Food and drink wholesalers store pallets many deep in rack lanes. Fork trucks must not drive into those lanes, and people should not walk in them. They need a battery-driven pallet shuttle. It runs along the lane under the pallets, lifts one off its ledges, carries it and sets it down. An operator in the aisle commands it by radio. It only travels to and fro; a fork truck moves it from lane to lane.

The warehouse is dry, dusty and above freezing. A stop control must be in reach at either end, and touching an obstacle must stop the shuttle. If it dies in the lane, it must come out with its pallet without anyone going in. The operator changes the battery without tools.

| Item | Target or limit |
|---|---|
| Volume | 150 a year |
| Works cost | 9,000 euros at most |
| Payload | 1,500 kg, on pallets 1,200 mm across the lane and 1,000 mm deep |
| Rack | Running ledges 90 mm wide; 1,005 mm between rail walls; pallets rest 185 mm above the running ledges |
| Clearance | At least 15 mm under a resting pallet; carried pallets at least 15 mm above their rest |
| Length | 1,250 mm at most |
| Own mass | 300 kg at most |
| Speed | At least 1 m/s empty and 0.6 m/s laden |
| Lifting time | 3 s at most |
| Laden stop | Within 0.25 m |
| Lane depth | Up to 40 m |
| Work on one charge | 8 h, at 20 pallets an hour over 20 m each way |
| Supply | 48 V; no motor above 1,000 W |
| Recovery pull | 350 N at most, laden |
| Truck forks | 100 mm wide, 580 mm over their outer edges |

The designer's answer:

**What 185 mm leaves**

The rack sets the height. With 15 mm clear under a resting pallet, I may be 170 mm tall with the decks down. I settle on 162 mm. A stroke of 45 mm then takes the decks to 207 mm, which carries the pallet 22 mm above its rest.

For the loads I assume 265 kg of shuttle under 1,500 kg of pallet. That is 1,765 kg or 17.3 kN, so 4.3 kN a wheel if it is spread evenly. Bought polyurethane wheels, 125 x 50 mm and rated 650 kg (6.4 kN), carry that with room for an off-centre pallet. Their tops lie 3 mm under the guards. Four guide rollers measure 1,000 mm across, 2.5 mm a side inside the rail walls.

**Lifting on four corners**

Payload and decks weigh 1,541 kg, or 15.1 kN. Four screw jacks could lift this. In 3 s, at about 35% efficiency, they need 15.1 kN x 15 mm/s / 0.35 = 650 W, so power does not rule them out. Cost does: they want four screws, four nuts and four bevel boxes. I use two shafts across the frame with a crank at each end. A crank also rests at dead centre, up or down, where the load makes no torque.

The throw is 22.5 mm, so mid-stroke needs 15.1 kN x 22.5 mm = 340 N m. A 750 W servo motor gives 2.4 N m x 200 x 0.865 = 415 N m through a 140:1 planetary gearbox and 14-to-20-tooth chains. At 15 rpm a half turn takes 2 s. At the worst friction I estimate a need of 410 N m. That is within 2% of the rating, but it lasts only through mid-stroke, and the drive allows 498 N m at peak. The loaded lift test must measure it; if it needs more, the motor must grow.

Each crank pin carries a bought track roller in a yoke under the deck. In its half turn the roller moves to one side only, and needs 22.5 + 23.5 = 46 mm of the 47 mm between the yoke's middle and its leg. It overhangs its bearing by 87 mm and so bends the shaft. With 44.45 mm bar it tilts about 0.16 degrees, and it tolerates 0.25. Bar of 31.75 mm would be 3.8 times as flexible and fail. Yokes, cranks and shafts are 42CrMo4. The yoke's track must also be induction-hardened, which the model doesn't specify yet.

Two 25 mm pins guide each deck in lined bushes. With the deck up, a pin still reaches 20 mm into its lower bush.

Both lift chains are duplex 10B and leave one four-row sprocket. That sprocket has two ball bearings of its own, so its gearbox bears torque only. The rear shaft's sprocket is clamped to its hub through slots, because whole teeth would time the rear cranks only in steps of 18 degrees.

**Driving both axles past the lift**

Rolling takes about 1.5% of the weight, 260 N. A laden start at 0.5 m/s2 adds 883 N, so the axles need 71 N m. A 1,000 W motor with 16:1 gearing and an 18-to-20-tooth chain gives 51 N m rated and 128 N m peak. The axles turn at 169 rpm, which is 1.10 m/s. Laden travel is held to 0.7 m/s.

Driving one axle would save a chain. But braking at 1.32 m/s2 asks for a grip of 0.135 with both axles and 0.27 with one, which I do not trust on dusty steel. So an 08B chain links the axles. Run straight, it would pass 1 mm above the lift shafts; idlers raise that to about 7 mm. The middle idler slides down a slot to take up wear.

Both geared motors lie across the frame. End to end along the lane, with the battery between them, they would use 341 + 300 + 190 = 831 mm before axles, electronics and bumpers, and would need right-angle gears. Across it, each fits a bay no longer than 230 mm.

The axles are 31.75 mm bright bar. A wheel's 4.3 kN acts 41 mm outside its bearing: 177 N m on 3,142 mm3 is 56 MPa. At 128 N m both chains pull the rear axle forward and add 640 N m at its sprockets' keyseat. Together that makes about 210 MPa before the notch, so the axles are also 42CrMo4; their fatigue life there must still be worked out. The travel gearbox's output bearings see 3.15 kN of chain pull in a peak start, against 3.2 kN allowed. Braking at peak current fails, as losses then spare them nothing: 8 N m x 16 / 36.6 mm = 3.5 kN. The gearbox needs stronger bearings.

**Making 150 a year**

No piece justifies a casting pattern or a press tool. The frame is laser-cut S355 with 9.5 mm walls, tabbed together and welded. Welding moves holes, so the eight bearing seats are bored afterwards. Decks are folded from 4.8 mm S235 with welded ends. Motor plates are milled aluminium. The top cover is stainless 304, as operators wipe and scratch it. Each end cover is routed from 19 mm aluminium plate, and its recess keeps the stop button behind the bumper's face. The covers' lower middle hangs between the truck's forks, which bear on rubber pads. Wheels, rollers, chains, bearings, motors and switchgear are bought.

**Power, signals and a dead shuttle**

A 48 V, 30 Ah pack drops over two pointed pins into a floating socket. Current passes a 63 A fuse and a contactor to two servo drives. All cables lie on the fixed frame, so none flexes. The front drive's power runs down the left side, and signals with their 24 V supply down the right. The antenna stands on the top cover, because the steel frame would screen it. The axle and lift bearings are sealed, and clear windows close the pallet sensors' slots against dust.

Stop buttons and bumpers act on a safety relay. The drives brake first; torque and brake supply drop 0.6 s later. Both ends have tow eyes and a socket where 24 V from outside lifts the travel brake.

**Building and servicing**

Shafts go in from the side, each taking its sprockets on the way. Geared motors are built on their plates and lowered in. Then come chains, end covers, wheels, electrics and decks, and last the belly, battery and top. The timing screws are reached from above with the top cover off. Two quarter-turn latches open the battery hatch by hand.

**Against the brief**

- Payload: to be tested. The wall keeps only 11 mm under each lift bearing, at an estimated 76 to 143 MPa, and is not sized for running over a kerb. A loaded lift test must confirm it.
- Rack and clearances: met, with 2.5 mm a side, 23 mm under a resting pallet and 22 mm above its rest, where 15 mm is asked. The tyres stay on the 90 mm ledges.
- Length: met, 1,108 mm over the buffers against 1,250 mm.
- Own mass: to be tested. Other shuttles of this size weigh about 240 kg, and I estimate about 263 kg for this one; both are under 300 kg.
- Speed and lifting time: met by gearing, at 1.10 m/s empty against 1 m/s, 0.7 m/s laden against 0.6 m/s, and 2 s plus ramps against 3 s.
- Laden stop: to be tested under power, missed without it. Braking by the drives takes 0.19 m, which leaves about 90 ms for delays. If the power fails, the motor's 3.2 N m brake gives 3.2 x 17.8 / 0.0625 = 910 N. With 260 N of rolling drag it needs 432 J / 1,170 N = 0.37 m. The bumper is only 26 mm thick, so it cannot absorb that distance. Lanes must stay closed to people. Mesh must close the rack wherever trucks do not load, and near an open mouth the shuttle must creep, at a speed still to be worked out, so that it stops within the bumper's give. The motor also needs a stronger brake: 432 J / 0.25 m x 0.0625 / 17.8 = 6.1 N m if the wheels roll freely, and more to make up for its closing time. Still to be checked are its room, as the contactor stands 7 mm behind the motor, and its pull on the travel gearbox's bearings.
- Stop controls at both ends, battery change without tools: met, by a button on each end panel, and by hand latches over a plug-in pack.
- Stop on contact: missed at the corners and above the bumper. The bumper covers only the middle 740 mm, up to about 52 mm above the ledge, and the buffers beside it stand 4 mm further out. Each end cover must float on springs, with at least the bumper's give, and trip the safety relay wherever it or its buffers are struck, but not under a thumb on its reset rocker; its leads will then flex.
- Dust: to be tested, since the hatch's grip slots stay open over the battery. They need flaps if dust gets in.
- Lane depth: to be tested, since radio range inside a loaded rack is uncertain.
- Eight hours: to be tested. Of 1.44 kWh the controls take 0.40 kWh. The rest is good for about 10 km laden at 70% efficiency, and the duty asks for 3.2 km laden and as much empty.
- Supply: met, 48 V with motors of 750 and 1,000 W.
- Recovery pull: to be tested. Rolling alone is 260 N, and the gearbox's drag comes on top.
- Recovery without anyone going in: missed so far. The eyes and the socket are there, but a tool that carries hook and plug down the lane still has to be designed.
- Forks: met, but closely. The pads cover their full width, and the covers' lower middle leaves about 6 mm beside each fork.
- Volume: met, as 150 a year is about three a week, by cutting, folding, welding and machining, with little more tooling than jigs.
- Works cost: not costed; bought parts and shop hours must be summed against 9,000 euros before release. Two motors for all movement, the laser-cut frame, bright bar and bought wheels serve it.

**Not yet fit to meet an obstacle**

The creep speed, stronger brake, stronger gearbox bearings, hardened yoke tracks, floating end covers and recovery tool are not yet in the model that follows. All six hold up its release, and the mesh must stand before the first run.

design.py (build123d, millimetres) builds the pieces and their assembly, and ends with product, the parts list, where each made piece names the folder of its shop programs. Its other words: bodies: what moves as one, the first standing still; joins: how the copies of a body hold; joints: a tree, each at 0 in the pose drawn; loops: pins that close a linkage; couples: gears, screws, belts and cables; rolls: how it runs on the floor; cables: drawn only; order: each copy with the way it comes from, and how far; show: about six seconds of the product at work; along: threaded on before the wire is fixed; carries: the load of its use; yearly: how many are made in a year; spec: the ratings, loads, sizes and flows of such a product; drives: what moves each axis; tools: tool points with their payload; unit: two parts of one bought reducer or screw. Part 1 of 4:

FILE: design.py
"""Two-way radio pallet shuttle for 1500 kg. X runs across the lane, Y along it; z = 0 is the rails' running ledge."""

import cmath
import math
from collections import namedtuple
from functools import cache

from build123d import *


# Stock thicknesses
WALL, MEMBER, PLATE, BELLY, SKIN = 9.53, 7.94, 4.76, 2.28, 1.9

# Metric threads: pitch, tap drill and clearance hole
PITCH = {3: 0.5, 4: 0.7, 5: 0.8, 6: 1.0, 8: 1.25, 10: 1.5}
CORE = {3: 2.5, 4: 3.3, 5: 4.2, 6: 5.0, 8: 6.8, 10: 8.5}
CLEAR = {3: 3.4, 4: 4.5, 5: 5.5, 6: 6.6, 8: 9.0, 10: 11.0}
LOOSE_HOLE = 6.5  # For M5 in the covers and trays, to take up the welded frame's scatter
EDGE_BREAK = 0.25
LEAD_IN, BEARING_PRESS, LIGHT_PRESS, BUSH_PRESS = 0.5, 0.035, 0.015, 0.06

# Welded frame
FLOOR_Z, SIDE_Z, ROOF_Z = 12, 128, 141
FACE_Y = 505
FRAME_Y = FACE_Y - PLATE
INNER_X, OUTER_X = 290, 405
CROSS_Y = 316
BAY_Y = (-78, 112)
RIB_Y = (-320, -62, 62, 320)
TAB_Z, TAB_H, TAB_PLAY = 62, 28, 0.2
NECK_X = 215
BEAM_FLANGE_W, BEAM_FLANGE_H, BEAM_BEND_R, BEAM_RELIEF = 824, 42, 9, 12
SHELF_Z = 16
CHAIN_SLACK = 0.3


def chain_span(pitch, links, small, large):
    """Centre distance at which a chain of so many links closes by hand."""
    free = links - (small + large) / 2
    return pitch / 4 * (free + math.sqrt(free**2 - 2 * ((large - small) / math.pi) ** 2)) - CHAIN_SLACK


# Roller chains to ISO 606 (pitch, roller, plate height, inner width, outer width, tooth width)
CHAIN_08B = (12.7, 8.51, 11.8, 7.75, 15.0, 7.2)
CHAIN_10B = (15.875, 10.16, 14.7, 9.65, 17.4, 9)
ROW_PITCH = 16.59  # Both lift chains are duplex, 10B-2
SEATING_ANGLE = 135  # Of a roller in its gap, less 90 / teeth
DUPLEX_W = ROW_PITCH + CHAIN_10B[5]
AXLE_TEETH, TRAVEL_TEETH, SHAFT_TEETH, LIFT_TEETH = 20, 18, 20, 14
LINK_LINKS, DRIVE_LINKS, SHORT_LINKS, LONG_LINKS = 142, 50, 30, 70
LINK_LOOP, LONG_LOOP = 4, 2  # The links that lie in a long chain's take-up
SPROCKET_HUB_D, TRAVEL_SPROCKET_L = 56, 24
LONG_CHAIN_X, SHORT_CHAIN_X = 251.5, 211.5  # The middle of a chain's outer row
LONG_TEETH_X, SHORT_TEETH_X = [x + CHAIN_10B[5] / 2 - DUPLEX_W for x in (LONG_CHAIN_X, SHORT_CHAIN_X)]
TRAVEL_CHAIN_X = LONG_CHAIN_X + CHAIN_08B[5] / 2 - 2 * TRAVEL_SPROCKET_L
STRIP_W, STRIP_L, STRIP_T = 25, 600, 3

# Take-up of both long chains: a loop over two posts and under a third, which slides down its slot
IDLER_Y = [sum(BAY_Y) / 2 + step for step in (-64, 0, 64)]
IDLER_SLOT_W, IDLER_SLOT_Z = 12.2, (58, 101)
IDLER_TEETH, IDLER_BORE, IDLER_RING_D, IDLER_W, IDLER_Z, IDLER_POST_D = 12, 15, 21, 9, 95, 28
SHOE_D, SHOE_GROOVE_D, SHOE_POCKET_D, SHOE_Z = 40, 33, 22, 93
IDLER_POST_L = INNER_X - LONG_CHAIN_X - IDLER_W / 2

# Shafts are bright bar of 1 1/4 and 1 3/4 inch, as they are too long for the lathe
SHAFT_D, HUB_BORE = 31.75, 31.8
LIFT_SHAFT_D, LIFT_BORE = 44.45, 44.5  # Stiff enough to tilt the overhung rollers by 0.16 degrees only
SLEEVE_D, SLEEVE_WALL = 38.1, 3
# Parallel keys to DIN 6885 A (width, height, depth in the shaft)
LIFT_KEY, KEY, SMALL_KEY = (14, 9, 5.5), (10, 8, 5), (6, 6, 3.5)
KEYWAY_PLAY, KEYWAY_ROOM = 0.05, 0.3
WHEEL_KEY_L, CRANK_KEY_L, SPROCKET_KEY_L, SHAFT_KEY_L = 32, 32, 45, 50

# Insert bearings with an aligning ring, and their cartridges; ring_end is the inner ring's outer end, from the wall's face
Bearing = namedtuple("Bearing", "shaft diameter width ring_d ring_l ring_end flange_d pilot_d bolt_circle")
AXLE_BEARING, LIFT_BEARING = Bearing(SHAFT_D, 68, 20, 44, 38.1, 10.9, 107, 80, 92), Bearing(LIFT_SHAFT_D, 93, 22, 56, 41.2, 6, 132, 102, 116)
FLANGE_T, LIP_T, LIFT_FLANGE_W = 8, 3, 112
UNDERCUT_W, UNDERCUT_T = 1.5, 0.25

# Travel
WHEEL_D, WHEEL_W, TYRE_T, WHEEL_WEB = 125, 50, 10, 30
TAPER_D, TAPER, TAPER_L, TAPER_FLANGE_D, TAPER_FLANGE_T, TAPER_BC = 47.5, 1 / 16, 32, 74, 9, 60
AXLE_Y = chain_span(CHAIN_08B[0], LINK_LINKS - LINK_LOOP, AXLE_TEETH, AXLE_TEETH) / 2
AXLE_Z = WHEEL_D / 2
WHEEL_X = OUTER_X + WALL + AXLE_BEARING.ring_end
AXLE_L = 934
TRAVEL_Z = 80  # Above the axle, so that the drive chain clears the lift shaft by 9
TRAVEL_Y = AXLE_Y - math.sqrt(chain_span(CHAIN_08B[0], DRIVE_LINKS, TRAVEL_TEETH, AXLE_TEETH) ** 2 - (TRAVEL_Z - AXLE_Z) ** 2)
AXLE_KEYS = [(-WHEEL_X - 20, WHEEL_KEY_L), (WHEEL_X + 20, WHEEL_KEY_L), (-TRAVEL_CHAIN_X - TRAVEL_SPROCKET_L, SPROCKET_KEY_L)]
AXLE_SLEEVE_X = TRAVEL_CHAIN_X + 2 * TRAVEL_SPROCKET_L
AXLE_SLEEVE_L = WHEEL_X - AXLE_BEARING.ring_l - AXLE_SLEEVE_X

# Guide wheels
GUIDE_D, GUIDE_W, GUIDE_TYRE_T, GUIDE_X, GUIDE_Y = 60, 22, 7, 470, 468
GUIDE_BEARING = (12, 28, 8)
GUIDE_BRACKET_Z, GUIDE_BRACKET_W, GUIDE_BEND_R, GUIDE_COLLAR = 13, 44, 10, 3
GUIDE_Z = GUIDE_BRACKET_Z + MEMBER + GUIDE_COLLAR
GUIDE_SCREWS = [(-11, 64), (11, 64)]

# Lift
STROKE = 45
THROW = STROKE / 2
SHORT_SPAN = chain_span(CHAIN_10B[0], SHORT_LINKS, LIFT_TEETH, SHAFT_TEETH)
LIFT_Y = (SHORT_SPAN + chain_span(CHAIN_10B[0], LONG_LINKS - LONG_LOOP, LIFT_TEETH, SHAFT_TEETH)) / 2
LIFT_Z = 74
LIFT_DRIVE_Y = SHORT_SPAN - LIFT_Y
CRANK_X, CRANK_D, CRANK_L, CRANK_BORE_L, CRANK_KEYWAY_L, CRANK_STEP = 319, 72, 48, 36, 33, 1.5
CAP_D, CAP_Z = 85, 69.5
LIFT_SHAFT_L = 2 * (CRANK_X + CRANK_BORE_L)
ROLLER_BORE, ROLLER_D, ROLLER_W, ROLLER_WASHER_T = 20, 47, 25, 5
ROLLER_X = CRANK_X + CRANK_L + CRANK_STEP + ROLLER_W / 2
YOKE_W, YOKE_T, YOKE_LEG, YOKE_PLAY, YOKE_SCREWS, KEEPER_L = 116, 19, 11, 0.3, (-38, 0, 38), 120
KEEPER_SCREWS = [side * (YOKE_W - YOKE_LEG) / 2 for side in (-1, 1)]
KEEPER_Z = LIFT_Z - THROW - ROLLER_D / 2 - YOKE_PLAY
CAM_X, CAM_D, CAM_REACH, CAM_PLAY, SWITCH_L = (108, 140), 68, 39, 0.25, 40
SHAFT_KEY_X = 237
LIFT_KEYS = [*[(side * (CRANK_X + CRANK_KEY_L / 2), CRANK_KEY_L) for side in (-1, 1)], (SHAFT_KEY_X, SHAFT_KEY_L), (sum(CAM_X) / 2, SHAFT_KEY_L)]
# The hub on each lift shaft bears on the right bearing, which so sets the chain's line
LIFT_HUB_X, LIFT_HUB_D, DUPLEX_GROOVE_D = INNER_X + WALL + LIFT_BEARING.ring_end - LIFT_BEARING.ring_l, 66, 84
# The rear sprocket is a rim, clamped to its hub through slots of one tooth's pitch; it times the rear cranks without steps
TIMING_BORE, TIMING_PLAY, TIMING_FLANGE_D, TIMING_FLANGE_T, TIMING_BOSS_L, TIMING_BC, TIMING_SCREWS = 60, 0.05, 90, 12, 10, 72, 8
TIMING_X = LONG_TEETH_X - TIMING_BOSS_L - TIMING_FLANGE_T
PIN_X, PIN_Y, PIN_D, PIN_L, PIN_FLANGE_D, PIN_FLANGE_T, PIN_BC = 376, 140, 25, 132, 50, 10, 38
PIN_PLAY, PIN_ROOT = 0.1, 1.5
BLOCK_Z, BLOCK_H, BLOCK_W, BLOCK_T, BUSH_D, BUSH_L = 40, 91, 63.5, 50.8, 28, 40
BLOCK_SCREWS = [(y, z) for z in (10, 68) for y in (-21, 21)]

# Geared motors
# Gearbox: diameter, length, pilot, bolt circle, screw, shaft diameter, shaft length, key, ratio
LIFT_GEARBOX = (115, 140, 80, 100, 10, 32, 70, KEY, 140)
TRAVEL_GEARBOX = (90, 84, 68, 80, 6, 22, 46, SMALL_KEY, 16)
ADAPTER_L, PILOT_SEAT_T, OUTPUT_SHOULDER = 36, 5, 6
# Servo flange 80 mm: pilot 70, bolt circle 90, shaft 19
MOTOR_W, MOTOR_PILOT, MOTOR_BC, MOTOR_SHAFT, MOTOR_FLANGE_T = 80, 70, 90, 19, 8
LIFT_STATOR_L, TRAVEL_STATOR_L, BRAKE_L, ENCODER_L, PLUG_H, PLUG_W = 101, 116, 36, 28, 18, 22
INPUT_SCREW_Z, MOTOR_KEY_Z, MOTOR_KEY_L = 16, 19, 25
# Each motor plate is clamped to two welded lugs, on which it slides to take up 2% of its short chain
LIFT_MOUNT_X, LIFT_MOUNT_T, TRAVEL_MOUNT_X, TRAVEL_MOUNT_T, MOUNT_SLIDE, MOUNT_GAP = 172, 20, 205, 12, 6, 1
MOUNT_Z, MOUNT_SCREW_Y, MOUNT_SCREW_Z, MOUNT_LUG_W, TRAVEL_WAIST_Z = (13, 135), 16, (23, 125), 25, 123
JACK_X, JACK_Z, COUNTERBORE_D, COUNTERBORE_T = (LIFT_MOUNT_X - LIFT_MOUNT_T / 2, TRAVEL_MOUNT_X - TRAVEL_MOUNT_T / 2), 58, 18, 10.5

# The lift sprocket runs in two ball bearings 61909 (bore, diameter, width), so that the gearbox bears torque only
PINION_BEARING, PINION_BODY_D, PINION_LIP_D, PINION_RELIEF_D = (45, 68, 12), 52, 62, 33
PINION_X, PINION_L, PINION_SCREW_Z = LIFT_MOUNT_X - LIFT_MOUNT_T + OUTPUT_SHOULDER, 118, 23
# One sits in the motor plate; the other floats in a housing on the right inner wall, which slides in slots with that plate
HOUSING_D, HOUSING_L, HOUSING_FLOAT, HOUSING_HOLE_D, HOUSING_SCREW_Y, HOUSING_SLOT_W = 80, 26, 1.5, 24, 25, 12
HOUSING_WASHER, ACCESS_D = (10.5, 25, 4), 26

# Decks
DECK_X, DECK_W, DECK_L, DECK_Z, SKIRT_H, OUTER_SKIRT_H, DECK_END_H, GRIP_T = 398.5, 173, 994, 160, 64, 86, 60, 2
DECK_UNDER = DECK_Z - PLATE
SADDLE_W, SADDLE_Y, SADDLE_UNDER = 146, (100, 340), DECK_UNDER - MEMBER

# End cover and its fittings; the rear end repeats the front
COVER_W, COVER_T, EAR_Z, EAR_X, EAR_R, WAIST_X, WAIST_Z, LIP_X, LIP_Z = 975, 19.05, 162, 310, 22, 272, 140, 186, 3
RECESS, RECESS_BEVEL, COVER_EDGE_R = 9, 4, 3
PANEL_W, PANEL_H, PANEL_Z = 640, 56, 88
PANEL_SCREW_X, SMALL_SCREW_X = (-291, -110, 291), (-66, 66)
LAMP_X, LAMP_D, LAMP_L = [-230 + 30 * k for k in range(4)], 16, 39
METER_W, METER_H, METER_L = 76, 38, 25
KEY_SWITCH_X, KEY_SWITCH_D, KEY_SWITCH_L = 106, 19, 39
STOP_X, STOP_D, STOP_L, MUSHROOM_D = 187, 22, 48, 48
ROCKER_X, ROCKER_W, ROCKER_H, ROCKER_L = 243, 19, 22, 23
WINDOW_W, WINDOW_H, WINDOW_T, WINDOW_Z = 62, 14, 3, 123
CORNER_X, CORNER_Z, HOLDER_W, HOLDER_H, HOLDER_T, HOLDER_SUNK, CORNER_SENSOR_L = 458, 86, 52, 38, 14, 6, 42
HOLDER_BEVEL, HOLDER_FACE_D, CORNER_HOLE_D = 1.5, 26, 12.5
BUMPER_W, BUMPER_H, BUMPER_T, BUMPER_Z, BUMPER_CAP_L, BUMPER_CAP_T = 740, 30, 26, 37, 30, 1.5
BUFFER_X, BUFFER_Z, BUFFER_D, BUFFER_L = 420, 32, 40, 30
# Behind the cover
CONTROL_WINDOWS = [(-185, 122, 30), (0, 82, 43), (175, 170, 44)]
COVER_SCREWS = [(-350, PANEL_Z), (-200, 40), (200, 40), (350, PANEL_Z)]
RAIL_L, RAIL_T, RAIL_SCREW_X, BUMPER_LEAD_X, LEAD_SLEEVE_L = 724, 6, (-330, -110, 110, 330), -90, 36
LEAD_HOLE_D = 12  # Passes the bumper's plug, JST PH with 4 poles
RAIL_SECTION = [(8, 0), (8, 2.5), (9, 2.5), (9, 4.5), (8, RAIL_T), (-8, RAIL_T), (-9, 4.5), (-9, 2.5), (-8, 2.5), (-8, 0)]
LASER_SCREW_X, LASER_L, EYE_X, EYE_Z, EYE_T, EYE_SCREW_X = 33, 30, 100, 121, 12, 12.7
LASER_AIM = Pos(0, 0, -1.6) * Rot(-8, 0, 0)
# Under each end: two eyes for a tow hook, and a socket whose 24 V from outside lifts the travel brake
RESCUE_Y, TOW_X, RESCUE_HOLE_D = 477, 355, 16.5
RESCUE_X, RESCUE_D, RESCUE_L, RESCUE_HEAD_D, RESCUE_HEAD_T = 35, 16, 24, 20, 2.2

# Top cover, hatch and belly
TOP_W, TOP_LIP_H, TOP_PLAY, BELLY_W, BELLY_L = 618, 12, 1.2, 608, 990
TOP_Y = FACE_Y + COVER_T - RECESS + TOP_PLAY + SKIN
HATCH_W, HATCH_L, HATCH_Y, LATCH_X = 410, BAY_Y[1] - BAY_Y[0] + MEMBER, sum(BAY_Y) / 2, 185
GRIP_SLOT_X, GRIP_SLOT_L, GRIP_SLOT_W = 120, 90, 8
LATCH_D, LATCH_FLATS, LATCH_L, LATCH_CAM_T, LATCH_PLAY = 19, 16, 13, 2.5, 0.3
LATCH_CAM_Z = -LATCH_L - 0.05 - LATCH_CAM_T
TOP_SCREW_Y, BELLY_SCREW_Y, BELLY_SCREW_X, FLANGE_SCREW_Y = (-460, -155, 155, 460), (-190, 0, 190), (-260, 0, 260), 478
PAN_X, PAN_L, PAN_SIDE_L, PAN_Z, PAN_SCREW_X = 440, 870, 566, 125, (335, 380)
EYE_WINDOW_W, EYE_WINDOW_L = 40, 20
SOUNDER_AT, SOUNDER_D, SOUNDER_L = (160, -468), 22, 21
PAD_X, PAD_Y, PAD_W, PAD_L, PAD_T, PAD_R = 198, 365, 200, 130, 5, 5
GUARD_GAP, GUARD_SCREW_Y = 3, (-440, -190, 0, 190, 440)  # Too narrow for a finger, to ISO 13857

# Battery, switchgear and electrical trays
BATTERY_W, BATTERY_H, BATTERY_TOP_W, SHOULDER_H, BATTERY_PLAY, POLE_Y = 396, 113, 308, 99, 1.5, 20
BATTERY_L = BAY_Y[1] - BAY_Y[0] - 2 * BATTERY_PLAY
SHELF_TOP = SHELF_Z + PLATE
BATTERY_PIN_X, BATTERY_PIN_D, BATTERY_PIN_H, BATTERY_PIN_TIP, BATTERY_PIN_PLAY, HANDLE_POCKET = 143, 20, 88, 24, 0.6, 45
SOCKET_X, SOCKET_Y, SOCKET_W, SOCKET_L, SOCKET_H, SOCKET_FLOAT, INSERT_H = 180, 58, 44, 70, 63, 2, 20
SOCKET_SCREWS = [(SOCKET_X + x, SOCKET_Y + side * (SOCKET_L / 2 + 7)) for side in (-1, 1) for x in (-12, 12)]
# Contacts (x, y, diameter, length): both poles, then the pack's CAN lines, their ground, and a pilot that closes last
CONTACTS = [(0, -POLE_Y, 8, 18), (0, POLE_Y, 8, 18), (-6, -5, 2, 12), (6, -5, 2, 12), (-6, 5, 2, 12), (6, 5, 2, 9)]
FUSE_X, FUSE_Y, FUSE_STUD, FUSE_SCREW, LUG_Z = 192, 168, 24, 38, 68
POST_X, POST_Y, POST_SCREW = 166, 150, 17
SMALL_FUSE_X, SMALL_FUSE_Y, SMALL_FUSE_H, SMALL_FUSE_SCREW = 180, 300, 30, 21
CONTACTOR_X, CONTACTOR_Y, CONTACTOR_STUD, CONTACTOR_SCREW = 135, FUSE_Y + FUSE_STUD, 11, 27
PRECHARGE_X, PRECHARGE_Y, PRECHARGE_W, PRECHARGE_H = 95, 296, 30, 28
CLIP_Y, CLIP_Z, CLIP_SCREW_Y = 171, 130, 15
CLIP_SPACER_X, CLIP_SPACER_L, CLIP_STUD_L = -220, 40, 8  # The front clip stands on a spacer beside the link chain
SPACER_X, SPACER_L = 70, 65
TRAY_Z = FLOOR_Z + PLATE + SPACER_L
TRAY_TOP = TRAY_Z + PLATE
TRAY_Y, TRAY_L, TRAY_X, TRAY_TABS = -389, 102, 205, (-185, 70, 250)
DRIVE_X, DRIVE_W, DRIVE_L, DRIVE_H, DRIVE_SCREW = -136, 116, 86, 34, 63
TERMINAL_X, TERMINAL_Z = {"motor": -85, "encoder": -116, "plus": -146, "minus": -164}, 102
CONTROLLER_X, RELAY_X, RADIO_X, CONVERTER_X, MODULE_L, MODULE_SCREW = 137, 246, 102, 170, 78, 44.5
RELAY_H, RADIO_H, CONVERTER_H, ANTENNA_AT = 22.5, 22, 20, (-255, 440)
BOARD_W, BOARD_L, BOARD_T, STANDOFF_D, STANDOFF_L = 132, 96, 1.6, 4.2, 10
BOARD_HOLES = [(x, y) for x in (-59, 59) for y in (-30, 43)]
BOARD_TOP = TRAY_Z + STANDOFF_L + BOARD_T
DUCT_W, DUCT_L, DUCT_Z, DUCT_SCREW_Y = 25, 436, 127.5, (-200, 200)
LANE_Y, LANE_STEP = 450, 3.4
GROMMET_D, GROMMET_BORE = 14, 10  # Passes a corner sensor's plug, JST PH with 3 poles
# Keyed sockets along the end board's outer edge (name, poles), and upright ones on both boards (x, y); bumper and stop have a size that no other plug fits
EDGE_SOCKETS = [("left corner", 3), ("amber", 2), ("blue", 2), ("red", 2), ("green", 2), ("left eye", 3), ("bumper", 4),
                ("meter", 5), ("laser", 3), ("right eye", 3), ("key", 2), ("stop", 6), ("rocker", 2), ("right corner", 3)]
END_SOCKETS = {"bus": (-20, 41), "battery": (20, 41), "drive": (-52, 4), "brake": (-52, 28), "supply": (52, 20), "radio": (52, -6), "rescue": (40, -22)}
CONTROLLER_SOCKETS = {"front bus": (-34, 41), "rear bus": (34, 41), "down": (-19, 20), "up": (13, 20), "contactor": (52, 22), "precharge": (52, 10),
                      "relay inputs": (46, -6), "relay outputs": (46, -18), "sounder": (38, -34)}
SOCKET_WIDTHS = [2 * poles + 3.1 for _, poles in EDGE_SOCKETS]
EDGE_SOCKET_X = {name: sum(SOCKET_WIDTHS[:k]) + (SOCKET_WIDTHS[k] - sum(SOCKET_WIDTHS)) / 2 for k, (name, _) in enumerate(EDGE_SOCKETS)}
# The key switch's socket is the only Molex Nano-Fit 105313; two pegs hold it, so far in front of its pins
KEY_SOCKET_PITCH, KEY_SOCKET_DEPTH, KEY_PEG_AHEAD, KEY_PEG_D = 2.5, 10.4, 7.18, 1.7
KEY_PEGS = [(EDGE_SOCKET_X["key"] + side * KEY_SOCKET_PITCH / 2, KEY_SOCKET_DEPTH - KEY_PEG_AHEAD - BOARD_L / 2) for side in (-1, 1)]

UP, DOWN = (Align.CENTER, Align.CENTER, Align.MIN), (Align.CENTER, Align.CENTER, Align.MAX)
SIDES = (-1, 1)


# ---------------------------------------------------------------- Sketches and features


def outline(*corners):
    """A sketch through corners (x, y), or (x, y, radius) where the corner is rounded."""
    with BuildSketch() as sketch:
        Polygon(*[c[:2] for c in corners], align=None)
        for x, y, radius in (c for c in corners if len(c) > 2):
            fillet(sketch.vertices().sort_by_distance((x, y, 0))[0], radius)
    return sketch.sketch


def mirrored(*half):
    """The corners of a symmetric outline, from those of its right half."""
    return [*half, *[(-c[0], *c[1:]) for c in reversed(half)]]


def profile(*corners):
    """A turned piece's half section through (r, z), or (r, z, chamfer)."""
    points = []
    for k, corner in enumerate(corners):
        here = Vector(corner[:2])
        neighbours = (corners[k - 1], corners[(k + 1) % len(corners)])
        points += [here + (Vector(c[:2]) - here).normalized() * corner[2] for c in neighbours] if len(corner) > 2 else [here]
    return Plane.XZ * outline(*[(p.X, p.Y) for p in points])


def flange(root, way, width, height, thickness, radius=None):
    """Folds a flange at the middle of an edge of the flat; it stands height over the far face, downward if negative."""
    radius, sense = radius or thickness, math.copysign(1, height)
    out, top = radius + thickness, abs(height)
    with BuildSketch() as sketch:
        with Locations((0, out)):
            Circle(out)
            Circle(radius, mode=Mode.SUBTRACT)
            Rectangle(out, out, align=(Align.MIN, Align.MAX), mode=Mode.INTERSECT)
        with Locations((radius, out)):
            Rectangle(thickness, top - out, align=Align.MIN)
    way = Vector(*way, 0)
    plane = Plane((*root, 0 if sense > 0 else thickness), x_dir=way, z_dir=way.cross(Vector(0, 0, sense)))
    extrude(plane * sketch.sketch, amount=width / 2, both=True)


def facing(origin, way):
    """A place on a face, with z pointing out of it."""
    return Plane(origin, z_dir=way).location


def ring_of(diameter, count, start=45):
    return [(diameter / 2 * math.cos(a), diameter / 2 * math.sin(a)) for a in (math.radians(start + 360 * k / count) for k in range(count))]


def hole(diameter, depth):
    Cylinder(diameter / 2, depth, align=DOWN, mode=Mode.SUBTRACT)


def tapped(size, depth):
    """A blind thread, drilled three pitches deeper."""
    hole(size, depth)
    hole(CORE[size], depth + 3 * PITCH[size])


def countersunk(size, depth):
    """A seat for an ISO 10642 head."""
    hole(CLEAR[size], depth)
    Cone(CLEAR[size] / 2, 1.12 * size, 1.12 * size - CLEAR[size] / 2, align=DOWN, mode=Mode.SUBTRACT)


def key_top(shaft, key):
    return shaft / 2 - key[2] + key[1]


def keyway(shaft, key, length, play=KEYWAY_PLAY):
    """A keyway toward +x."""
    Box(key_top(shaft, key) + KEYWAY_ROOM, key[0] + play, length, align=(Align.MIN, Align.CENTER, Align.MIN), mode=Mode.SUBTRACT)


# ---------------------------------------------------------------- Frame


def wall_holes(bearing, axis_y, axis_z):
    """The two seats for bearing cartridges, each with its ring of threads."""
    with Locations(*[(side * axis_y, axis_z, WALL) for side in SIDES]):
        hole(bearing.pilot_d, WALL)
        with Locations(*ring_of(bearing.bolt_circle, 4)):
            hole(6, WALL)
    with Locations(*[(side * LANE_Y, PANEL_Z, WALL) for side in SIDES]):
        hole(GROMMET_D, WALL)


# A wall's end stands on the end beam's flange, and its tab passes through the beam
WALL_FOOT = [(FACE_Y - BEAM_FLANGE_H - 0.5, FLOOR_Z), (FACE_Y - BEAM_FLANGE_H - 0.5, FLOOR_Z + PLATE + TAB_PLAY, 2), (FRAME_Y, FLOOR_Z + PLATE + TAB_PLAY, BEAM_BEND_R + 1)]
END_TAB = [(FRAME_Y, TAB_Z - TAB_H / 2), (FACE_Y - 0.3, TAB_Z - TAB_H / 2), (FACE_Y - 0.3, TAB_Z + TAB_H / 2), (FRAME_Y, TAB_Z + TAB_H / 2)]
MEMBER_TAB = [(INNER_X, TAB_Z - TAB_H / 2), (INNER_X + WALL - 0.3, TAB_Z - TAB_H / 2), (INNER_X + WALL - 0.3, TAB_Z + TAB_H / 2), (INNER_X, TAB_Z + TAB_H / 2)]
MEMBER_Y = (-CROSS_Y - MEMBER / 2, BAY_Y[0] - MEMBER / 2, BAY_Y[1] + MEMBER / 2, CROSS_Y + MEMBER / 2)
HOUSING_SLOTS = [(LIFT_DRIVE_Y + side * HOUSING_SCREW_Y + MOUNT_SLIDE / 2, LIFT_Z) for side in SIDES]


def make_outer_wall():
    """Carries the axles and a wheel guard; the cranks go in through its two windows, and a socket reaches the pinion housing's screws through two more."""
    step_y, step_z = DECK_L / 2 - 11, DECK_Z - DECK_END_H - 4
    with BuildPart() as wall:
        with BuildSketch():
            add(outline(*mirrored(*WALL_FOOT, *END_TAB, (FRAME_Y, step_z), (step_y, step_z, 5), (step_y, SIDE_Z, 5))))
            with Locations(*[(side * LIFT_Y, CAP_Z) for side in SIDES]):
                Circle(CAP_D / 2, mode=Mode.SUBTRACT)
            with Locations(*HOUSING_SLOTS):
                SlotCenterToCenter(MOUNT_SLIDE, ACCESS_D, mode=Mode.SUBTRACT)
            with Locations(*[(y, TAB_Z) for y in RIB_Y]):
                Rectangle(WALL + TAB_PLAY, TAB_H + TAB_PLAY, mode=Mode.SUBTRACT)
        extrude(amount=WALL)
        wall_holes(AXLE_BEARING, AXLE_Y, AXLE_Z)
        with Locations(*[(side * PIN_Y + y, BLOCK_Z + z, WALL) for side in SIDES for y, z in BLOCK_SCREWS]):
            hole(CLEAR[8], WALL)
        with Locations(*[(side * GUIDE_Y + y, z, WALL) for side in SIDES for y, z in GUIDE_SCREWS]):
            hole(8, WALL)
        with Locations(*[facing((y, SIDE_Z, WALL / 2), (0, 1, 0)) for y in GUARD_SCREW_Y]):
            tapped(5, 10)
    return wall.part


def make_inner_wall():
    """Carries the lift shafts, the pinion housing, the take-up posts, the top cover and the belly."""
    with BuildPart() as wall:
        with BuildSketch():
            add(outline(*mirrored(*WALL_FOOT, *END_TAB, (FRAME_Y, ROOF_Z))))
            with Locations(*[(side * AXLE_Y, AXLE_Z) for side in SIDES]):
                Circle(23, mode=Mode.SUBTRACT)
            with Locations(*[(y, TAB_Z) for y in MEMBER_Y]):
                Rectangle(MEMBER + TAB_PLAY, TAB_H + TAB_PLAY, mode=Mode.SUBTRACT)
            with Locations(*[(y, sum(IDLER_SLOT_Z) / 2) for y in IDLER_Y]):  # For DIN 508 nuts of 12
                RectangleRounded(IDLER_SLOT_W, IDLER_SLOT_Z[1] - IDLER_SLOT_Z[0] + 26, 3, mode=Mode.SUBTRACT)
            with Locations(*HOUSING_SLOTS):
                SlotCenterToCenter(MOUNT_SLIDE, HOUSING_SLOT_W, mode=Mode.SUBTRACT)
        extrude(amount=WALL)
        wall_holes(LIFT_BEARING, LIFT_Y, LIFT_Z)
        with Locations(*[(y, DUCT_Z, WALL) for y in DUCT_SCREW_Y]):
            hole(4, WALL)
        with Locations(*[facing((y, ROOF_Z, WALL / 2), (0, 1, 0)) for y in TOP_SCREW_Y], *[facing((y, FLOOR_Z, WALL / 2), (0, -1, 0)) for y in BELLY_SCREW_Y]):
            tapped(5, 10)
    return wall.part


def make_cross_member():
    """Between a lift shaft and its axle; the travel chains pass above and below its necks."""
    neck_z, post_x, post_z, lug_x = 40, 92, 114, 166
    right = [(NECK_X, FLOOR_Z), (NECK_X, neck_z, 5), (INNER_X, neck_z), *MEMBER_TAB, (INNER_X, TRAY_Z)]
    post = [(NECK_X, TRAY_Z, 5), (NECK_X, MOUNT_Z[1], 3), (lug_x, MOUNT_Z[1], 5), (lug_x, post_z, 5), (post_x, post_z, 5), (post_x, TRAY_Z, 5)]
    with BuildPart() as member:
        with BuildSketch():
            add(outline(*right, *post, *mirrored(*right)[len(right):]))
            with Locations((-130, 44), (0, 44)):
                SlotOverall(100, 28, mode=Mode.SUBTRACT)
        extrude(amount=MEMBER)
        with Locations(*[(x, LIFT_Z, MEMBER) for x in CAM_X]):
            hole(12, MEMBER)  # M12 x 1 for the lift switches
        with Locations(*[facing((x, TRAY_Z, MEMBER / 2), (0, 1, 0)) for x in (*TRAY_TABS, CLIP_SPACER_X)]):
            tapped(4, 9)
    return member.part


def make_bay_member():
    """One side of the battery bay; both long chains pass above and below its necks."""
    low, high = 46, 84
    with BuildPart() as member:
        with BuildSketch():
            add(outline(*mirrored((NECK_X, FLOOR_Z), (NECK_X, low, 5), (INNER_X, low), *MEMBER_TAB, (INNER_X, high), (NECK_X, high, 5), (NECK_X, ROOF_Z, 3))))
            with Locations((-110, 76), (0, 76), (100, 76)):
                RectangleRounded(76, 76, 20, mode=Mode.SUBTRACT)
            with Locations(((FUSE_X + POST_X) / 2, LUG_Z)):
                SlotCenterToCenter(FUSE_X - POST_X, 16, mode=Mode.SUBTRACT)
        extrude(amount=MEMBER)
        with Locations(*[(-x, JACK_Z, MEMBER) for x in JACK_X]):
            countersunk(6, MEMBER)
    return member.part


def make_plate_lug():
    """Stands on a member's face at x = 0; a motor plate is clamped to its two ears."""
    (low, high), ear, waist = MOUNT_Z, 20, 12
    with BuildPart() as lug:
        with BuildSketch():
            add(outline((0, low), (MOUNT_LUG_W, low, 4), (MOUNT_LUG_W, low + ear, 4), (waist, low + ear, 6),
                        (waist, high - ear, 6), (MOUNT_LUG_W, high - ear, 4), (MOUNT_LUG_W, high, 4), (0, high)))
        extrude(amount=WALL)
        with Locations(*[(MOUNT_SCREW_Y, z, WALL) for z in MOUNT_SCREW_Z]):
            hole(8, WALL)
    return lug.part


def make_rib():
    """Ties an outer wall to its inner wall, and steps down under the deck's skirt."""
    x0, x1, low = INNER_X + WALL, OUTER_X, DECK_Z - SKIRT_H - 4
    tab = [(x + OUTER_X - INNER_X, z) for x, z in MEMBER_TAB]
    with BuildPart() as rib:
        with BuildSketch():
            add(outline((x0, FLOOR_Z), (x1, FLOOR_Z), *tab, (x1, SIDE_Z), (x1 - 20, SIDE_Z, 5), (x1 - 45, low, 10), (x0, low)))
        extrude(amount=WALL)
        with Locations(*[facing((x, FLOOR_Z, WALL / 2), (0, -1, 0)) for x in PAN_SCREW_X]):
            tapped(5, 10)
    return rib.part


def make_end_beam():
    """Closes the frame behind the end cover; z = 0 is its inner face."""
    half, root, ear_x, ear_z = DECK_X + DECK_W / 2, FLOOR_Z + PLATE + BEAM_BEND_R, TOP_W / 2 + 2, 155
    edge = BEAM_FLANGE_W / 2
    with BuildPart() as beam:
        with BuildSketch():
            add(outline(*mirrored((edge, root), (edge, root + 7, 5.5), (edge + BEAM_RELIEF, root + 7, 5.5), (edge + BEAM_RELIEF, FLOOR_Z), (half, FLOOR_Z, 6),
                                  (half, ear_z, 20), (ear_x, ear_z, 3), (ear_x, ROOF_Z))))
            for x, width, height in CONTROL_WINDOWS:
                with Locations((x, PANEL_Z)):
                    RectangleRounded(width, height, 4, mode=Mode.SUBTRACT)
            with Locations((0, WINDOW_Z)):
                SlotOverall(WINDOW_W - 12, WINDOW_H - 2, mode=Mode.SUBTRACT)
            with Locations(*[(side * (x + WALL / 2), TAB_Z) for side in SIDES for x in (INNER_X, OUTER_X)]):
                Rectangle(WALL + TAB_PLAY, TAB_H + TAB_PLAY, mode=Mode.SUBTRACT)
            with Locations(*[(side * CORNER_X, CORNER_Z) for side in SIDES]):
                Circle(6.5, mode=Mode.SUBTRACT)
        extrude(amount=PLATE)
        flange((0, root), (0, -1), BEAM_FLANGE_W, -BEAM_FLANGE_H, PLATE, BEAM_BEND_R)
        with Locations(*[(x, PANEL_Z, PLATE) for x in PANEL_SCREW_X]):  # Room for the panel screws' tips
            hole(CLEAR[8], PLATE)
        with Locations(*[(x, z, PLATE) for x, z in COVER_SCREWS]):
            hole(CLEAR[6], PLATE)
        with Locations((BUMPER_LEAD_X, BUMPER_Z, PLATE)):
            hole(LEAD_HOLE_D, PLATE)
        with Locations(*[facing((x, FLOOR_Z, RESCUE_Y - FRAME_Y), (0, -1, 0)) for x in (-TOW_X, RESCUE_X, TOW_X)]):
            hole(RESCUE_HOLE_D, PLATE)
        with Locations(*[(side * LASER_SCREW_X, WINDOW_Z, PLATE) for side in SIDES]):
            hole(4, PLATE)
        with Locations(*[(side * EYE_X + way * EYE_SCREW_X, EYE_Z, PLATE) for side in SIDES for way in SIDES]):
            hole(3, PLATE)
        with Locations(*[facing((x, FLOOR_Z, FLANGE_SCREW_Y - FRAME_Y), (0, -1, 0)) for x in BELLY_SCREW_X]):
            hole(5, PLATE)
        with Locations(*[facing((side * SPACER_X, FLOOR_Z, FLANGE_SCREW_Y - FRAME_Y), (0, -1, 0)) for side in SIDES]):
            countersunk(5, PLATE)
    return beam.part


def make_battery_tray():
    """The floor of the battery bay, with the pack's two pins and its socket."""
    left, right, length = -BATTERY_W / 2 - BATTERY_PLAY + PLATE, SOCKET_X + SOCKET_W / 2 + 4 - PLATE, BAY_Y[1] - BAY_Y[0]
    with BuildPart() as tray:
        with BuildSketch():
            with Locations(((left + right) / 2, 0)):
                Rectangle(right - left, length)
            with Locations((-65, 0), (65, 0)):
                RectangleRounded(90, 110, 20, mode=Mode.SUBTRACT)
        extrude(amount=PLATE)
        flange((left, 0), (-1, 0), length - 60, 30, PLATE)
        flange((right, 0), (1, 0), length - 60, 30, PLATE)
        with Locations(*[(x, y - HATCH_Y, PLATE) for x, y in SOCKET_SCREWS]):
            hole(4, PLATE)
        with Locations(*[facing((side * BATTERY_PIN_X, 0, 0), (0, 0, -1)) for side in SIDES]):
            countersunk(6, PLATE)
    return tray.part


def make_battery_pin():
    """Its point centres the pack before the socket is reached; its shank takes the pack's side loads."""
    radius = BATTERY_PIN_D / 2
    with BuildPart() as pin:
        revolve(profile((0, 0), (radius, 0), (radius, BATTERY_PIN_H - BATTERY_PIN_TIP), (2, BATTERY_PIN_H), (0, BATTERY_PIN_H)), Axis.Z)
        with Locations(facing((0, 0, 0), (0, 0, -1))):
            tapped(6, 13)
    return pin.part


PRECHARGE_SCREWS = [(PRECHARGE_X + side * MODULE_SCREW, PRECHARGE_Y) for side in SIDES]
POWER_SCREWS = [*[(x, y + side * lug) for x, y, lug in ((FUSE_X, FUSE_Y, FUSE_SCREW), (CONTACTOR_X, CONTACTOR_Y, CONTACTOR_SCREW), (POST_X, POST_Y, POST_SCREW)) for side in SIDES],
                *[(SMALL_FUSE_X + side * SMALL_FUSE_SCREW, SMALL_FUSE_Y) for side in SIDES]]


def make_power_shelf():
    """Carries both fuses, the contactor, the precharge relay and the minus post."""
    x0, x1, y0, arm_x, arm_y = 112, 208, BAY_Y[1] + MEMBER, 40, 276
    with BuildPart() as shelf:
        with BuildSketch():
            add(outline((x0, y0), (x1, y0), (x1, CROSS_Y), (arm_x, CROSS_Y), (arm_x, arm_y, 5), (x0, arm_y, 5)))
        extrude(amount=PLATE)
        with Locations(*[(x, y, PLATE) for x, y in POWER_SCREWS + PRECHARGE_SCREWS]):
            hole(4, PLATE)
    return shelf.part


# ---------------------------------------------------------------- Shafts, bearings and chain drives


def keyed_shaft(diameter, length, key, keys, thread=None):
    """Bright bar along z, with keyseats toward +x."""
    with BuildPart() as shaft:
        revolve(profile((0, -length / 2), (diameter / 2, -length / 2, LEAD_IN), (diameter / 2, length / 2, LEAD_IN), (0, length / 2)), Axis.Z)
        with BuildSketch(Plane.YZ.offset(diameter / 2 - key[2])):
            for at, key_length in keys:
                with Locations((0, at)):
                    SlotOverall(key_length, key[0], rotation=90)
        extrude(amount=key[1], mode=Mode.SUBTRACT)
        if thread:
            with Locations(*[facing((0, 0, side * length / 2), (0, 0, side)) for side in SIDES]):
                tapped(thread, 2 * thread + 1)
    return shaft.part


def make_axle():
    return keyed_shaft(SHAFT_D, AXLE_L, KEY, AXLE_KEYS)


def make_lift_shaft():
    return keyed_shaft(LIFT_SHAFT_D, LIFT_SHAFT_L, LIFT_KEY, LIFT_KEYS, 8)


def make_axle_sleeve():
    """Lies between a bearing and a sprocket, and so sets the chain's line."""
    with BuildPart() as spacer:
        Cylinder(SLEEVE_D / 2, AXLE_SLEEVE_L, align=UP)
        Cylinder(SLEEVE_D / 2 - SLEEVE_WALL, AXLE_SLEEVE_L, align=UP, mode=Mode.SUBTRACT)
    return spacer.part


def bearing_cartridge(bearing, flats=None):
    """A flanged bearing housing; z = 0 bears on the wall, and the lip holds the bearing outward."""
    seat, lip, bore, pilot = FLANGE_T - LIP_T, bearing.diameter / 2 - 5, (bearing.diameter - BEARING_PRESS) / 2, bearing.pilot_d / 2 - 0.03
    end, undercut = seat - bearing.width - 1, [(pilot, -UNDERCUT_W), (pilot - UNDERCUT_T, -UNDERCUT_W), (pilot - UNDERCUT_T, 0)]
    with BuildPart() as cartridge:
        revolve(profile((lip, FLANGE_T, LEAD_IN), (lip, seat), (bore, seat), (bore, end, 1), (pilot, end, 1),
                        *undercut, (bearing.flange_d / 2, 0, 0.3), (bearing.flange_d / 2, FLANGE_T, 0.3)), Axis.Z)
        if flats:
            Box(flats, flats, -2 * end, mode=Mode.INTERSECT)
        with Locations(*[(x, y, FLANGE_T) for x, y in ring_of(bearing.bolt_circle, 4)]):
            countersunk(6, FLANGE_T)
    return cartridge.part


def make_cartridge():
    return bearing_cartridge(AXLE_BEARING)


def make_lift_cartridge():
    """Its flange is milled square, to stay within the wall's height and clear of the rib."""
    return bearing_cartridge(LIFT_BEARING, LIFT_FLANGE_W)


def pitch_radius(chain, teeth):
    return chain[0] / 2 / math.sin(math.pi / teeth)


def tooth_gap(chain, teeth):
    """The gap that lies on +y, to ISO 606: a roller seat between two flanks that lean away from it, and run on past the tips."""
    roller, radius = chain[1], pitch_radius(chain, teeth)
    seat, half = roller / 2 + 0.1, (SEATING_ANGLE - 90 / teeth) / 2
    flank_r = roller * (0.12 * (teeth + 2) + 0.008 * (teeth**2 + 180)) / 2
    outward, sweep = Vector(0, -1).rotate(Axis.Z, half), math.degrees(roller / flank_r)
    centre = Vector(0, radius) + outward * (seat + flank_r)
    foot, flank, tip = [centre - outward.rotate(Axis.Z, -share * sweep) * flank_r for share in (0, 0.5, 1)]
    other = lambda p: Vector(-p.X, p.Y)
    with BuildSketch() as gap:
        with BuildLine():
            ThreePointArc(tip, flank, foot)
            ThreePointArc(foot, (0, radius - seat), other(foot))
            ThreePointArc(other(foot), other(flank), other(tip))
            Line(other(tip), tip)
        make_face()
    return gap.sketch


def tip_radius(chain, teeth):
    return round(pitch_radius(chain, teeth) + 0.38 * chain[1], 1)


def tooth_gaps(chain, teeth, start, length):
    gap = tooth_gap(chain, teeth)
    with BuildSketch() as gaps:
        with PolarLocations(0, teeth):
            add(gap)
    extrude(Pos(0, 0, start) * gaps.sketch, amount=length, dir=(0, 0, 1), mode=Mode.SUBTRACT)


def duplex_rows(teeth, start, groove):
    """The corners of a half section over two rows of teeth, from the first tip to the last."""
    tip, width = tip_radius(CHAIN_10B, teeth), CHAIN_10B[5]
    return [(tip, start, 1), (tip, start + width, 1), (groove / 2, start + width), (groove / 2, start + ROW_PITCH), (tip, start + ROW_PITCH, 1), (tip, start + DUPLEX_W, 1)]


def keyed(shaft, key, length, diameter, screw_z):
    """A keyway, and the thread for a set screw over it."""
    keyway(shaft, key, length)
    with Locations(facing((diameter / 2, 0, screw_z), (1, 0, 0))):
        hole(6, diameter / 2 - shaft / 2)


def travel_wheel(teeth, bore, shaft, key, hub):
    """Hub at z = 0, teeth at the far end."""
    tip, length = tip_radius(CHAIN_08B, teeth), TRAVEL_SPROCKET_L
    rim = length - CHAIN_08B[5]
    with BuildPart() as wheel:
        revolve(profile((bore / 2, 0, LEAD_IN), (hub / 2, 0, LEAD_IN), (hub / 2, rim), (tip, rim, 1), (tip, length, 1), (bore / 2, length, LEAD_IN)), Axis.Z)
        tooth_gaps(CHAIN_08B, teeth, rim, CHAIN_08B[5])
        keyed(shaft, key, length, hub, rim / 2)
    return wheel.part


def make_axle_sprocket():
    return travel_wheel(AXLE_TEETH, HUB_BORE, SHAFT_D, KEY, SPROCKET_HUB_D)


def make_travel_sprocket():
    return travel_wheel(TRAVEL_TEETH, TRAVEL_GEARBOX[5], TRAVEL_GEARBOX[5], SMALL_KEY, 44)


def make_shaft_sprocket():
    """On the front lift shaft; its hub at z = 0 bears on the bearing."""
    length = LIFT_HUB_X - SHORT_TEETH_X
    rim = length - DUPLEX_W
    with BuildPart() as wheel:
        revolve(profile((LIFT_BORE / 2, 0, LEAD_IN), (LIFT_HUB_D / 2, 0, LEAD_IN), (LIFT_HUB_D / 2, rim), *duplex_rows(SHAFT_TEETH, rim, DUPLEX_GROOVE_D), (LIFT_BORE / 2, length, LEAD_IN)), Axis.Z)
        tooth_gaps(CHAIN_10B, SHAFT_TEETH, rim, DUPLEX_W)
        keyed(LIFT_SHAFT_D, LIFT_KEY, length, LIFT_HUB_D, LIFT_HUB_X - SHAFT_KEY_X)
    return wheel.part


TIMING_HOLES = ring_of(TIMING_BC, TIMING_SCREWS, 180 / TIMING_SCREWS)


def make_timing_hub():
    """Keyed to the rear lift shaft. Its screws face inboard at z = 0, where a key reaches them with the top cover off."""
    length, barrel, flange_r, swing = LIFT_HUB_X - TIMING_X, (TIMING_BORE - TIMING_PLAY) / 2, TIMING_FLANGE_D / 2, 360 / SHAFT_TEETH
    with BuildPart() as hub:
        revolve(profile((LIFT_BORE / 2, 0, LEAD_IN), (flange_r, 0, LEAD_IN), (flange_r, TIMING_FLANGE_T, LEAD_IN), (barrel, TIMING_FLANGE_T),
                        (barrel, length, 1), (LIFT_BORE / 2, length, LEAD_IN)), Axis.Z)
        with BuildSketch():
            with BuildLine(mode=Mode.PRIVATE) as path:
                CenterArc((0, 0), TIMING_BC / 2, 180 / TIMING_SCREWS - swing / 2, swing)
            with PolarLocations(0, TIMING_SCREWS):
                SlotArc(path.edge(), CLEAR[6])
        extrude(amount=TIMING_FLANGE_T, dir=(0, 0, 1), mode=Mode.SUBTRACT)
        keyed(LIFT_SHAFT_D, LIFT_KEY, length, TIMING_FLANGE_D, TIMING_FLANGE_T / 2)
    return hub.part


def make_timing_sprocket():
    """Its boss at z = 0 is clamped to the timing hub's flange; eight screws hold 560 Nm by friction, against 290 at most."""
    bore, boss = TIMING_BORE / 2, DUPLEX_GROOVE_D / 2
    with BuildPart() as rim:
        revolve(profile((bore, 0, 1), (boss, 0, LEAD_IN), (boss, TIMING_BOSS_L), *duplex_rows(SHAFT_TEETH, TIMING_BOSS_L, DUPLEX_GROOVE_D), (bore, TIMING_BOSS_L + DUPLEX_W, LEAD_IN)), Axis.Z)
        tooth_gaps(CHAIN_10B, SHAFT_TEETH, TIMING_BOSS_L, DUPLEX_W)
        with Locations(*[facing((x, y, 0), (0, 0, -1)) for x, y in TIMING_HOLES]):
            tapped(6, 14)
    return rim.part


PINION_ROWS = (SHORT_TEETH_X - PINION_X, LONG_TEETH_X - PINION_X)

def make_lift_sprocket():
    """Carries both lift chains between its two journals; the gearbox's shaft enters at z = 0."""
    shaft, reach, key = LIFT_GEARBOX[5:8]
    journal, width, body, relief = (PINION_BEARING[0] + LIGHT_PRESS) / 2, PINION_BEARING[2], PINION_BODY_D / 2, PINION_RELIEF_D / 2
    rows = [corner for start in PINION_ROWS for corner in ((body, start), *duplex_rows(LIFT_TEETH, start, PINION_BODY_D), (body, start + DUPLEX_W))]
    with BuildPart() as pinion:
        revolve(profile((shaft / 2, 0, LEAD_IN), (journal, 0, LEAD_IN), (journal, width), (body, width, LEAD_IN), *rows, (body, PINION_L - width, LEAD_IN),
                        (journal, PINION_L - width), (journal, PINION_L, LEAD_IN), (relief, PINION_L, LEAD_IN), (relief, reach), (shaft / 2, reach)), Axis.Z)
        for start in PINION_ROWS:
            tooth_gaps(CHAIN_10B, LIFT_TEETH, start, DUPLEX_W)
        keyed(shaft, key, PINION_L, PINION_BODY_D, PINION_SCREW_Z)
    return pinion.part


def make_pinion_housing():
    """Is clamped to the inner wall at z = 0, once it has found its place on the lift sprocket's outer bearing."""
    seat, floor = PINION_BEARING[1] / 2 + 0.005, HOUSING_L - PINION_BEARING[2] - HOUSING_FLOAT
    with BuildPart() as housing:
        revolve(profile((HOUSING_HOLE_D / 2, 0), (HOUSING_D / 2, 0, LEAD_IN), (HOUSING_D / 2, HOUSING_L, LEAD_IN), (seat, HOUSING_L, LEAD_IN), (seat, floor), (HOUSING_HOLE_D / 2, floor)), Axis.Z)
        with Locations(*[(0, side * HOUSING_SCREW_Y, floor) for side in SIDES]):
            hole(10, floor)
    return housing.part


def make_idler_post():
    """Is clamped to an inner wall at z = 0, and carries an idler or a shoe."""
    bore, radius, collar, seat = 5.25, IDLER_POST_D / 2, IDLER_RING_D / 2 - 0.5, IDLER_BORE / 2 - 0.005
    with BuildPart() as post:
        revolve(profile((bore, 0), (radius, 0, LEAD_IN), (radius, IDLER_POST_L - 1.5, LEAD_IN), (collar, IDLER_POST_L - 1.5), (collar, IDLER_POST_L),
                        (seat, IDLER_POST_L), (seat, IDLER_POST_L + IDLER_W, LEAD_IN), (bore, IDLER_POST_L + IDLER_W)), Axis.Z)
    return post.part


def make_chain_shoe():
    """Its two ribs stand between the plates of the long lift chain's slack run, whose rollers roll on them."""
    bore, rib, groove, pocket = IDLER_BORE / 2 + 0.05, SHOE_D / 2, SHOE_GROOVE_D / 2, SHOE_POCKET_D / 2
    with BuildPart() as shoe:
        revolve(profile((bore, 0, LEAD_IN), (rib, 0, 1), (rib, IDLER_W, 1), (groove, IDLER_W), (groove, ROW_PITCH), (rib, ROW_PITCH, 1), (rib, DUPLEX_W, 1),
                        (pocket, DUPLEX_W, LEAD_IN), (pocket, IDLER_W), (bore, IDLER_W, LEAD_IN)), Axis.Z)
    return shoe.part


def mount_screws(bay_y):
    """Where the four screws of a motor plate stand in its lugs."""
    return [(y, z) for y in (MOUNT_SCREW_Y - CROSS_Y, bay_y - MEMBER - MOUNT_SCREW_Y) for z in MOUNT_SCREW_Z]


def motor_plate(gearbox, thickness, bay_y, motor_y, motor_z, waist=None):
    """Holds a gearbox and straddles a lift shaft; a jack screw draws it along its slots toward the battery bay."""
    y0, y1, (low, top), gap = MOUNT_GAP - CROSS_Y, bay_y - MEMBER - MOUNT_GAP - MOUNT_SLIDE, MOUNT_Z, 26
    dip = [(y1 - 25, top, 3), (y1 - 25, waist, 7), (-CLIP_Y - 40, waist, 7), (-CLIP_Y - 40, top, 3)] if waist else []
    with BuildPart() as plate:
        with BuildSketch():
            add(outline((y0, low, 3), (y1, low, 3), (y1, top, 3), *dip, (y0, top, 3)))
            with Locations((-LIFT_Y - MOUNT_SLIDE / 2, 0)):
                RectangleRounded(2 * gap + MOUNT_SLIDE, 2 * (LIFT_Z + gap), gap - 1, mode=Mode.SUBTRACT)
            with Locations((motor_y, motor_z)):
                Circle(gearbox[5] / 2 + 6, mode=Mode.SUBTRACT)
            with Locations(*[(y - MOUNT_SLIDE / 2, z) for y, z in mount_screws(bay_y)]):
                SlotCenterToCenter(MOUNT_SLIDE, CLEAR[8], mode=Mode.SUBTRACT)
        extrude(amount=thickness)
        with Locations(facing((motor_y, motor_z, 0), (0, 0, -1))):
            hole(gearbox[2], PILOT_SEAT_T)
        with Locations(*[(motor_y + y, motor_z + z, thickness) for y, z in ring_of(gearbox[3], 4)]):
            hole(CLEAR[gearbox[4]], thickness)
            if not waist:
                hole(COUNTERBORE_D, COUNTERBORE_T)
        with Locations(facing((y1, JACK_Z, thickness / 2), (1, 0, 0))):
            tapped(6, 17)
        if waist:
            with Locations(facing((-CLIP_Y - CLIP_SCREW_Y, waist, thickness / 2), (0, 1, 0))):
                tapped(4, 6)
    return plate.part


def make_lift_motor_plate():
    """The seat of the lift sprocket's inner bearing lies under the gearbox's pilot, and is bored with it."""
    seat = (PINION_BEARING[1] - LIGHT_PRESS) / 2
    with BuildPart() as plate:
        add(motor_plate(LIFT_GEARBOX, LIFT_MOUNT_T, BAY_Y[0], LIFT_DRIVE_Y, LIFT_Z))
        with Locations(facing((LIFT_DRIVE_Y, LIFT_Z, PILOT_SEAT_T), (0, 0, -1))):
            hole(PINION_LIP_D, LIFT_MOUNT_T)
            hole(2 * seat, OUTPUT_SHOULDER + PINION_BEARING[2] - PILOT_SEAT_T)
            Cone(seat, seat + LEAD_IN, LEAD_IN, align=DOWN, mode=Mode.SUBTRACT)
    return plate.part


def make_travel_motor_plate():
    """Thinner, to keep the sprocket near the gearbox's bearings; the front drive's feeds cross its waist."""
    return motor_plate(TRAVEL_GEARBOX, TRAVEL_MOUNT_T, -BAY_Y[1], -TRAVEL_Y, TRAVEL_Z, TRAVEL_WAIST_Z)


# ---------------------------------------------------------------- Wheels


def taper_radius(z):
    return (TAPER_D - TAPER * (TAPER_L - z)) / 2


def make_wheel_hub():
    rim = WHEEL_D / 2 - TYRE_T
    with BuildPart() as hub:
        revolve(profile((taper_radius(0), 0), (rim, 0), (rim, WHEEL_W), (rim - 8, WHEEL_W, 1), (rim - 8, WHEEL_WEB), (taper_radius(WHEEL_WEB), WHEEL_WEB)), Axis.Z)
        with Locations(*[(x, y, WHEEL_WEB) for x, y in ring_of(TAPER_BC, 3, 0)]):
            tapped(6, 18)
    return hub.part


def make_taper_bush():
    """Three screws draw it into the hub's taper, so that it closes on the axle; its nose stops on the bearing."""
    top = TAPER_L + TAPER_FLANGE_T
    with BuildPart() as bush:
        revolve(profile((SHAFT_D / 2, 0, LEAD_IN), (taper_radius(0), 0, LEAD_IN), (TAPER_D / 2, TAPER_L), (TAPER_FLANGE_D / 2, TAPER_L), (TAPER_FLANGE_D / 2, top, LEAD_IN), (SHAFT_D / 2, top)), Axis.Z)
        keyway(SHAFT_D, KEY, top)
        Box(TAPER_FLANGE_D, 1.5, top, align=(Align.MAX, Align.CENTER, Align.MIN), mode=Mode.SUBTRACT)
        with Locations(*[(x, y, top) for x, y in ring_of(TAPER_BC, 3, 0)]):
            hole(CLEAR[6], TAPER_FLANGE_T)
    return bush.part


def tread(diameter, width, thickness):
    """Cast polyurethane, bonded to its hub and ground true."""
    rim = diameter / 2 - thickness
    with BuildPart() as tyre:
        revolve(Plane.XZ * outline((rim, 0), (diameter / 2, 0, 3), (diameter / 2, width, 3), (rim, width)), Axis.Z)
    return tyre.part


def make_tyre():
    return tread(WHEEL_D, WHEEL_W, TYRE_T)


def make_guide_hub():
    rim, seat, width = GUIDE_D / 2 - GUIDE_TYRE_T, (GUIDE_BEARING[1] - LIGHT_PRESS) / 2, GUIDE_BEARING[2]
    with BuildPart() as hub:
        revolve(profile((seat, 0, LEAD_IN), (rim, 0), (rim, GUIDE_W), (seat, GUIDE_W, LEAD_IN), (seat, GUIDE_W - width), (12, GUIDE_W - width), (12, width), (seat, width)), Axis.Z)
    return hub.part


def make_guide_tyre():
    return tread(GUIDE_D, GUIDE_W, GUIDE_TYRE_T)


def make_guide_post():
    seat, top = GUIDE_BEARING[0] / 2 - 0.005, GUIDE_COLLAR + GUIDE_W
    with BuildPart() as post:
        revolve(profile((4.2, 0), (8, 0, 0.3), (8, GUIDE_COLLAR), (seat, GUIDE_COLLAR), (seat, top, LEAD_IN), (4.2, top)), Axis.Z)
    return post.part


def make_guide_spacer():
    length = GUIDE_W - 2 * GUIDE_BEARING[2]
    with BuildPart() as spacer:
        revolve(profile((6.1, 0, 0.3), (8, 0), (8, length), (6.1, length, 0.3)), Axis.Z)
    return spacer.part


def make_guide_bracket():
    """An angle on the outer wall; the guide wheel stands at the origin."""
    back = OUTER_X + WALL - GUIDE_X
    root, half = back + MEMBER + GUIDE_BEND_R, GUIDE_BRACKET_W / 2
    with BuildPart() as bracket:
        with BuildSketch():
            add(outline((root, -half), (15, -half, 10), (15, half, 10), (root, half)))
        extrude(amount=MEMBER)
        flange((root, 0), (-1, 0), GUIDE_BRACKET_W, 64, MEMBER, GUIDE_BEND_R)
        with Locations((0, 0, MEMBER)):
            hole(8, MEMBER)
        with Locations(*[facing((back, y, z - GUIDE_BRACKET_Z), (-1, 0, 0)) for y, z in GUIDE_SCREWS]):
            hole(CLEAR[8], MEMBER)
    return bracket.part


# ---------------------------------------------------------------- Lift


def make_crank():
    """Bottoms on the shaft's end; its pin lies opposite the key."""
    top = CRANK_L + CRANK_STEP + ROLLER_W - 0.5
    with BuildPart() as crank:
        revolve(profile((LIFT_BORE / 2, 0, LEAD_IN), (CRANK_D / 2, 0, 1), (CRANK_D / 2, CRANK_L), (0, CRANK_L), (0, CRANK_BORE_L), (LIFT_BORE / 2, CRANK_BORE_L)), Axis.Z)
        with Locations((-THROW, 0, CRANK_L)):
            Cylinder(13, CRANK_STEP, align=UP)
            Cylinder(ROLLER_BORE / 2 - 0.01, top - CRANK_L, align=UP)
        chamfer(crank.edges().sort_by(Axis.Z)[-1], LEAD_IN)
        with BuildSketch():  # The blind keyway is milled, so its corners are round and lie beyond the key
            with Locations((key_top(LIFT_SHAFT_D, LIFT_KEY) / 2 + 4, 0)):
                RectangleRounded(key_top(LIFT_SHAFT_D, LIFT_KEY), LIFT_KEY[0] + KEYWAY_PLAY, 4.2)
        extrude(amount=CRANK_KEYWAY_L, mode=Mode.SUBTRACT)
        with Locations((0, 0, CRANK_L)):
            countersunk(8, CRANK_L - CRANK_BORE_L)
        with Locations((-THROW, 0, top)):
            tapped(6, 13)
    return crank.part


def make_roller_washer():
    with BuildPart() as washer:
        revolve(profile((0, 0), (15, 0, LEAD_IN), (15, ROLLER_WASHER_T, LEAD_IN), (0, ROLLER_WASHER_T)), Axis.Z)
        with Locations((0, 0, ROLLER_WASHER_T)):
            countersunk(6, ROLLER_WASHER_T)
    return washer.part
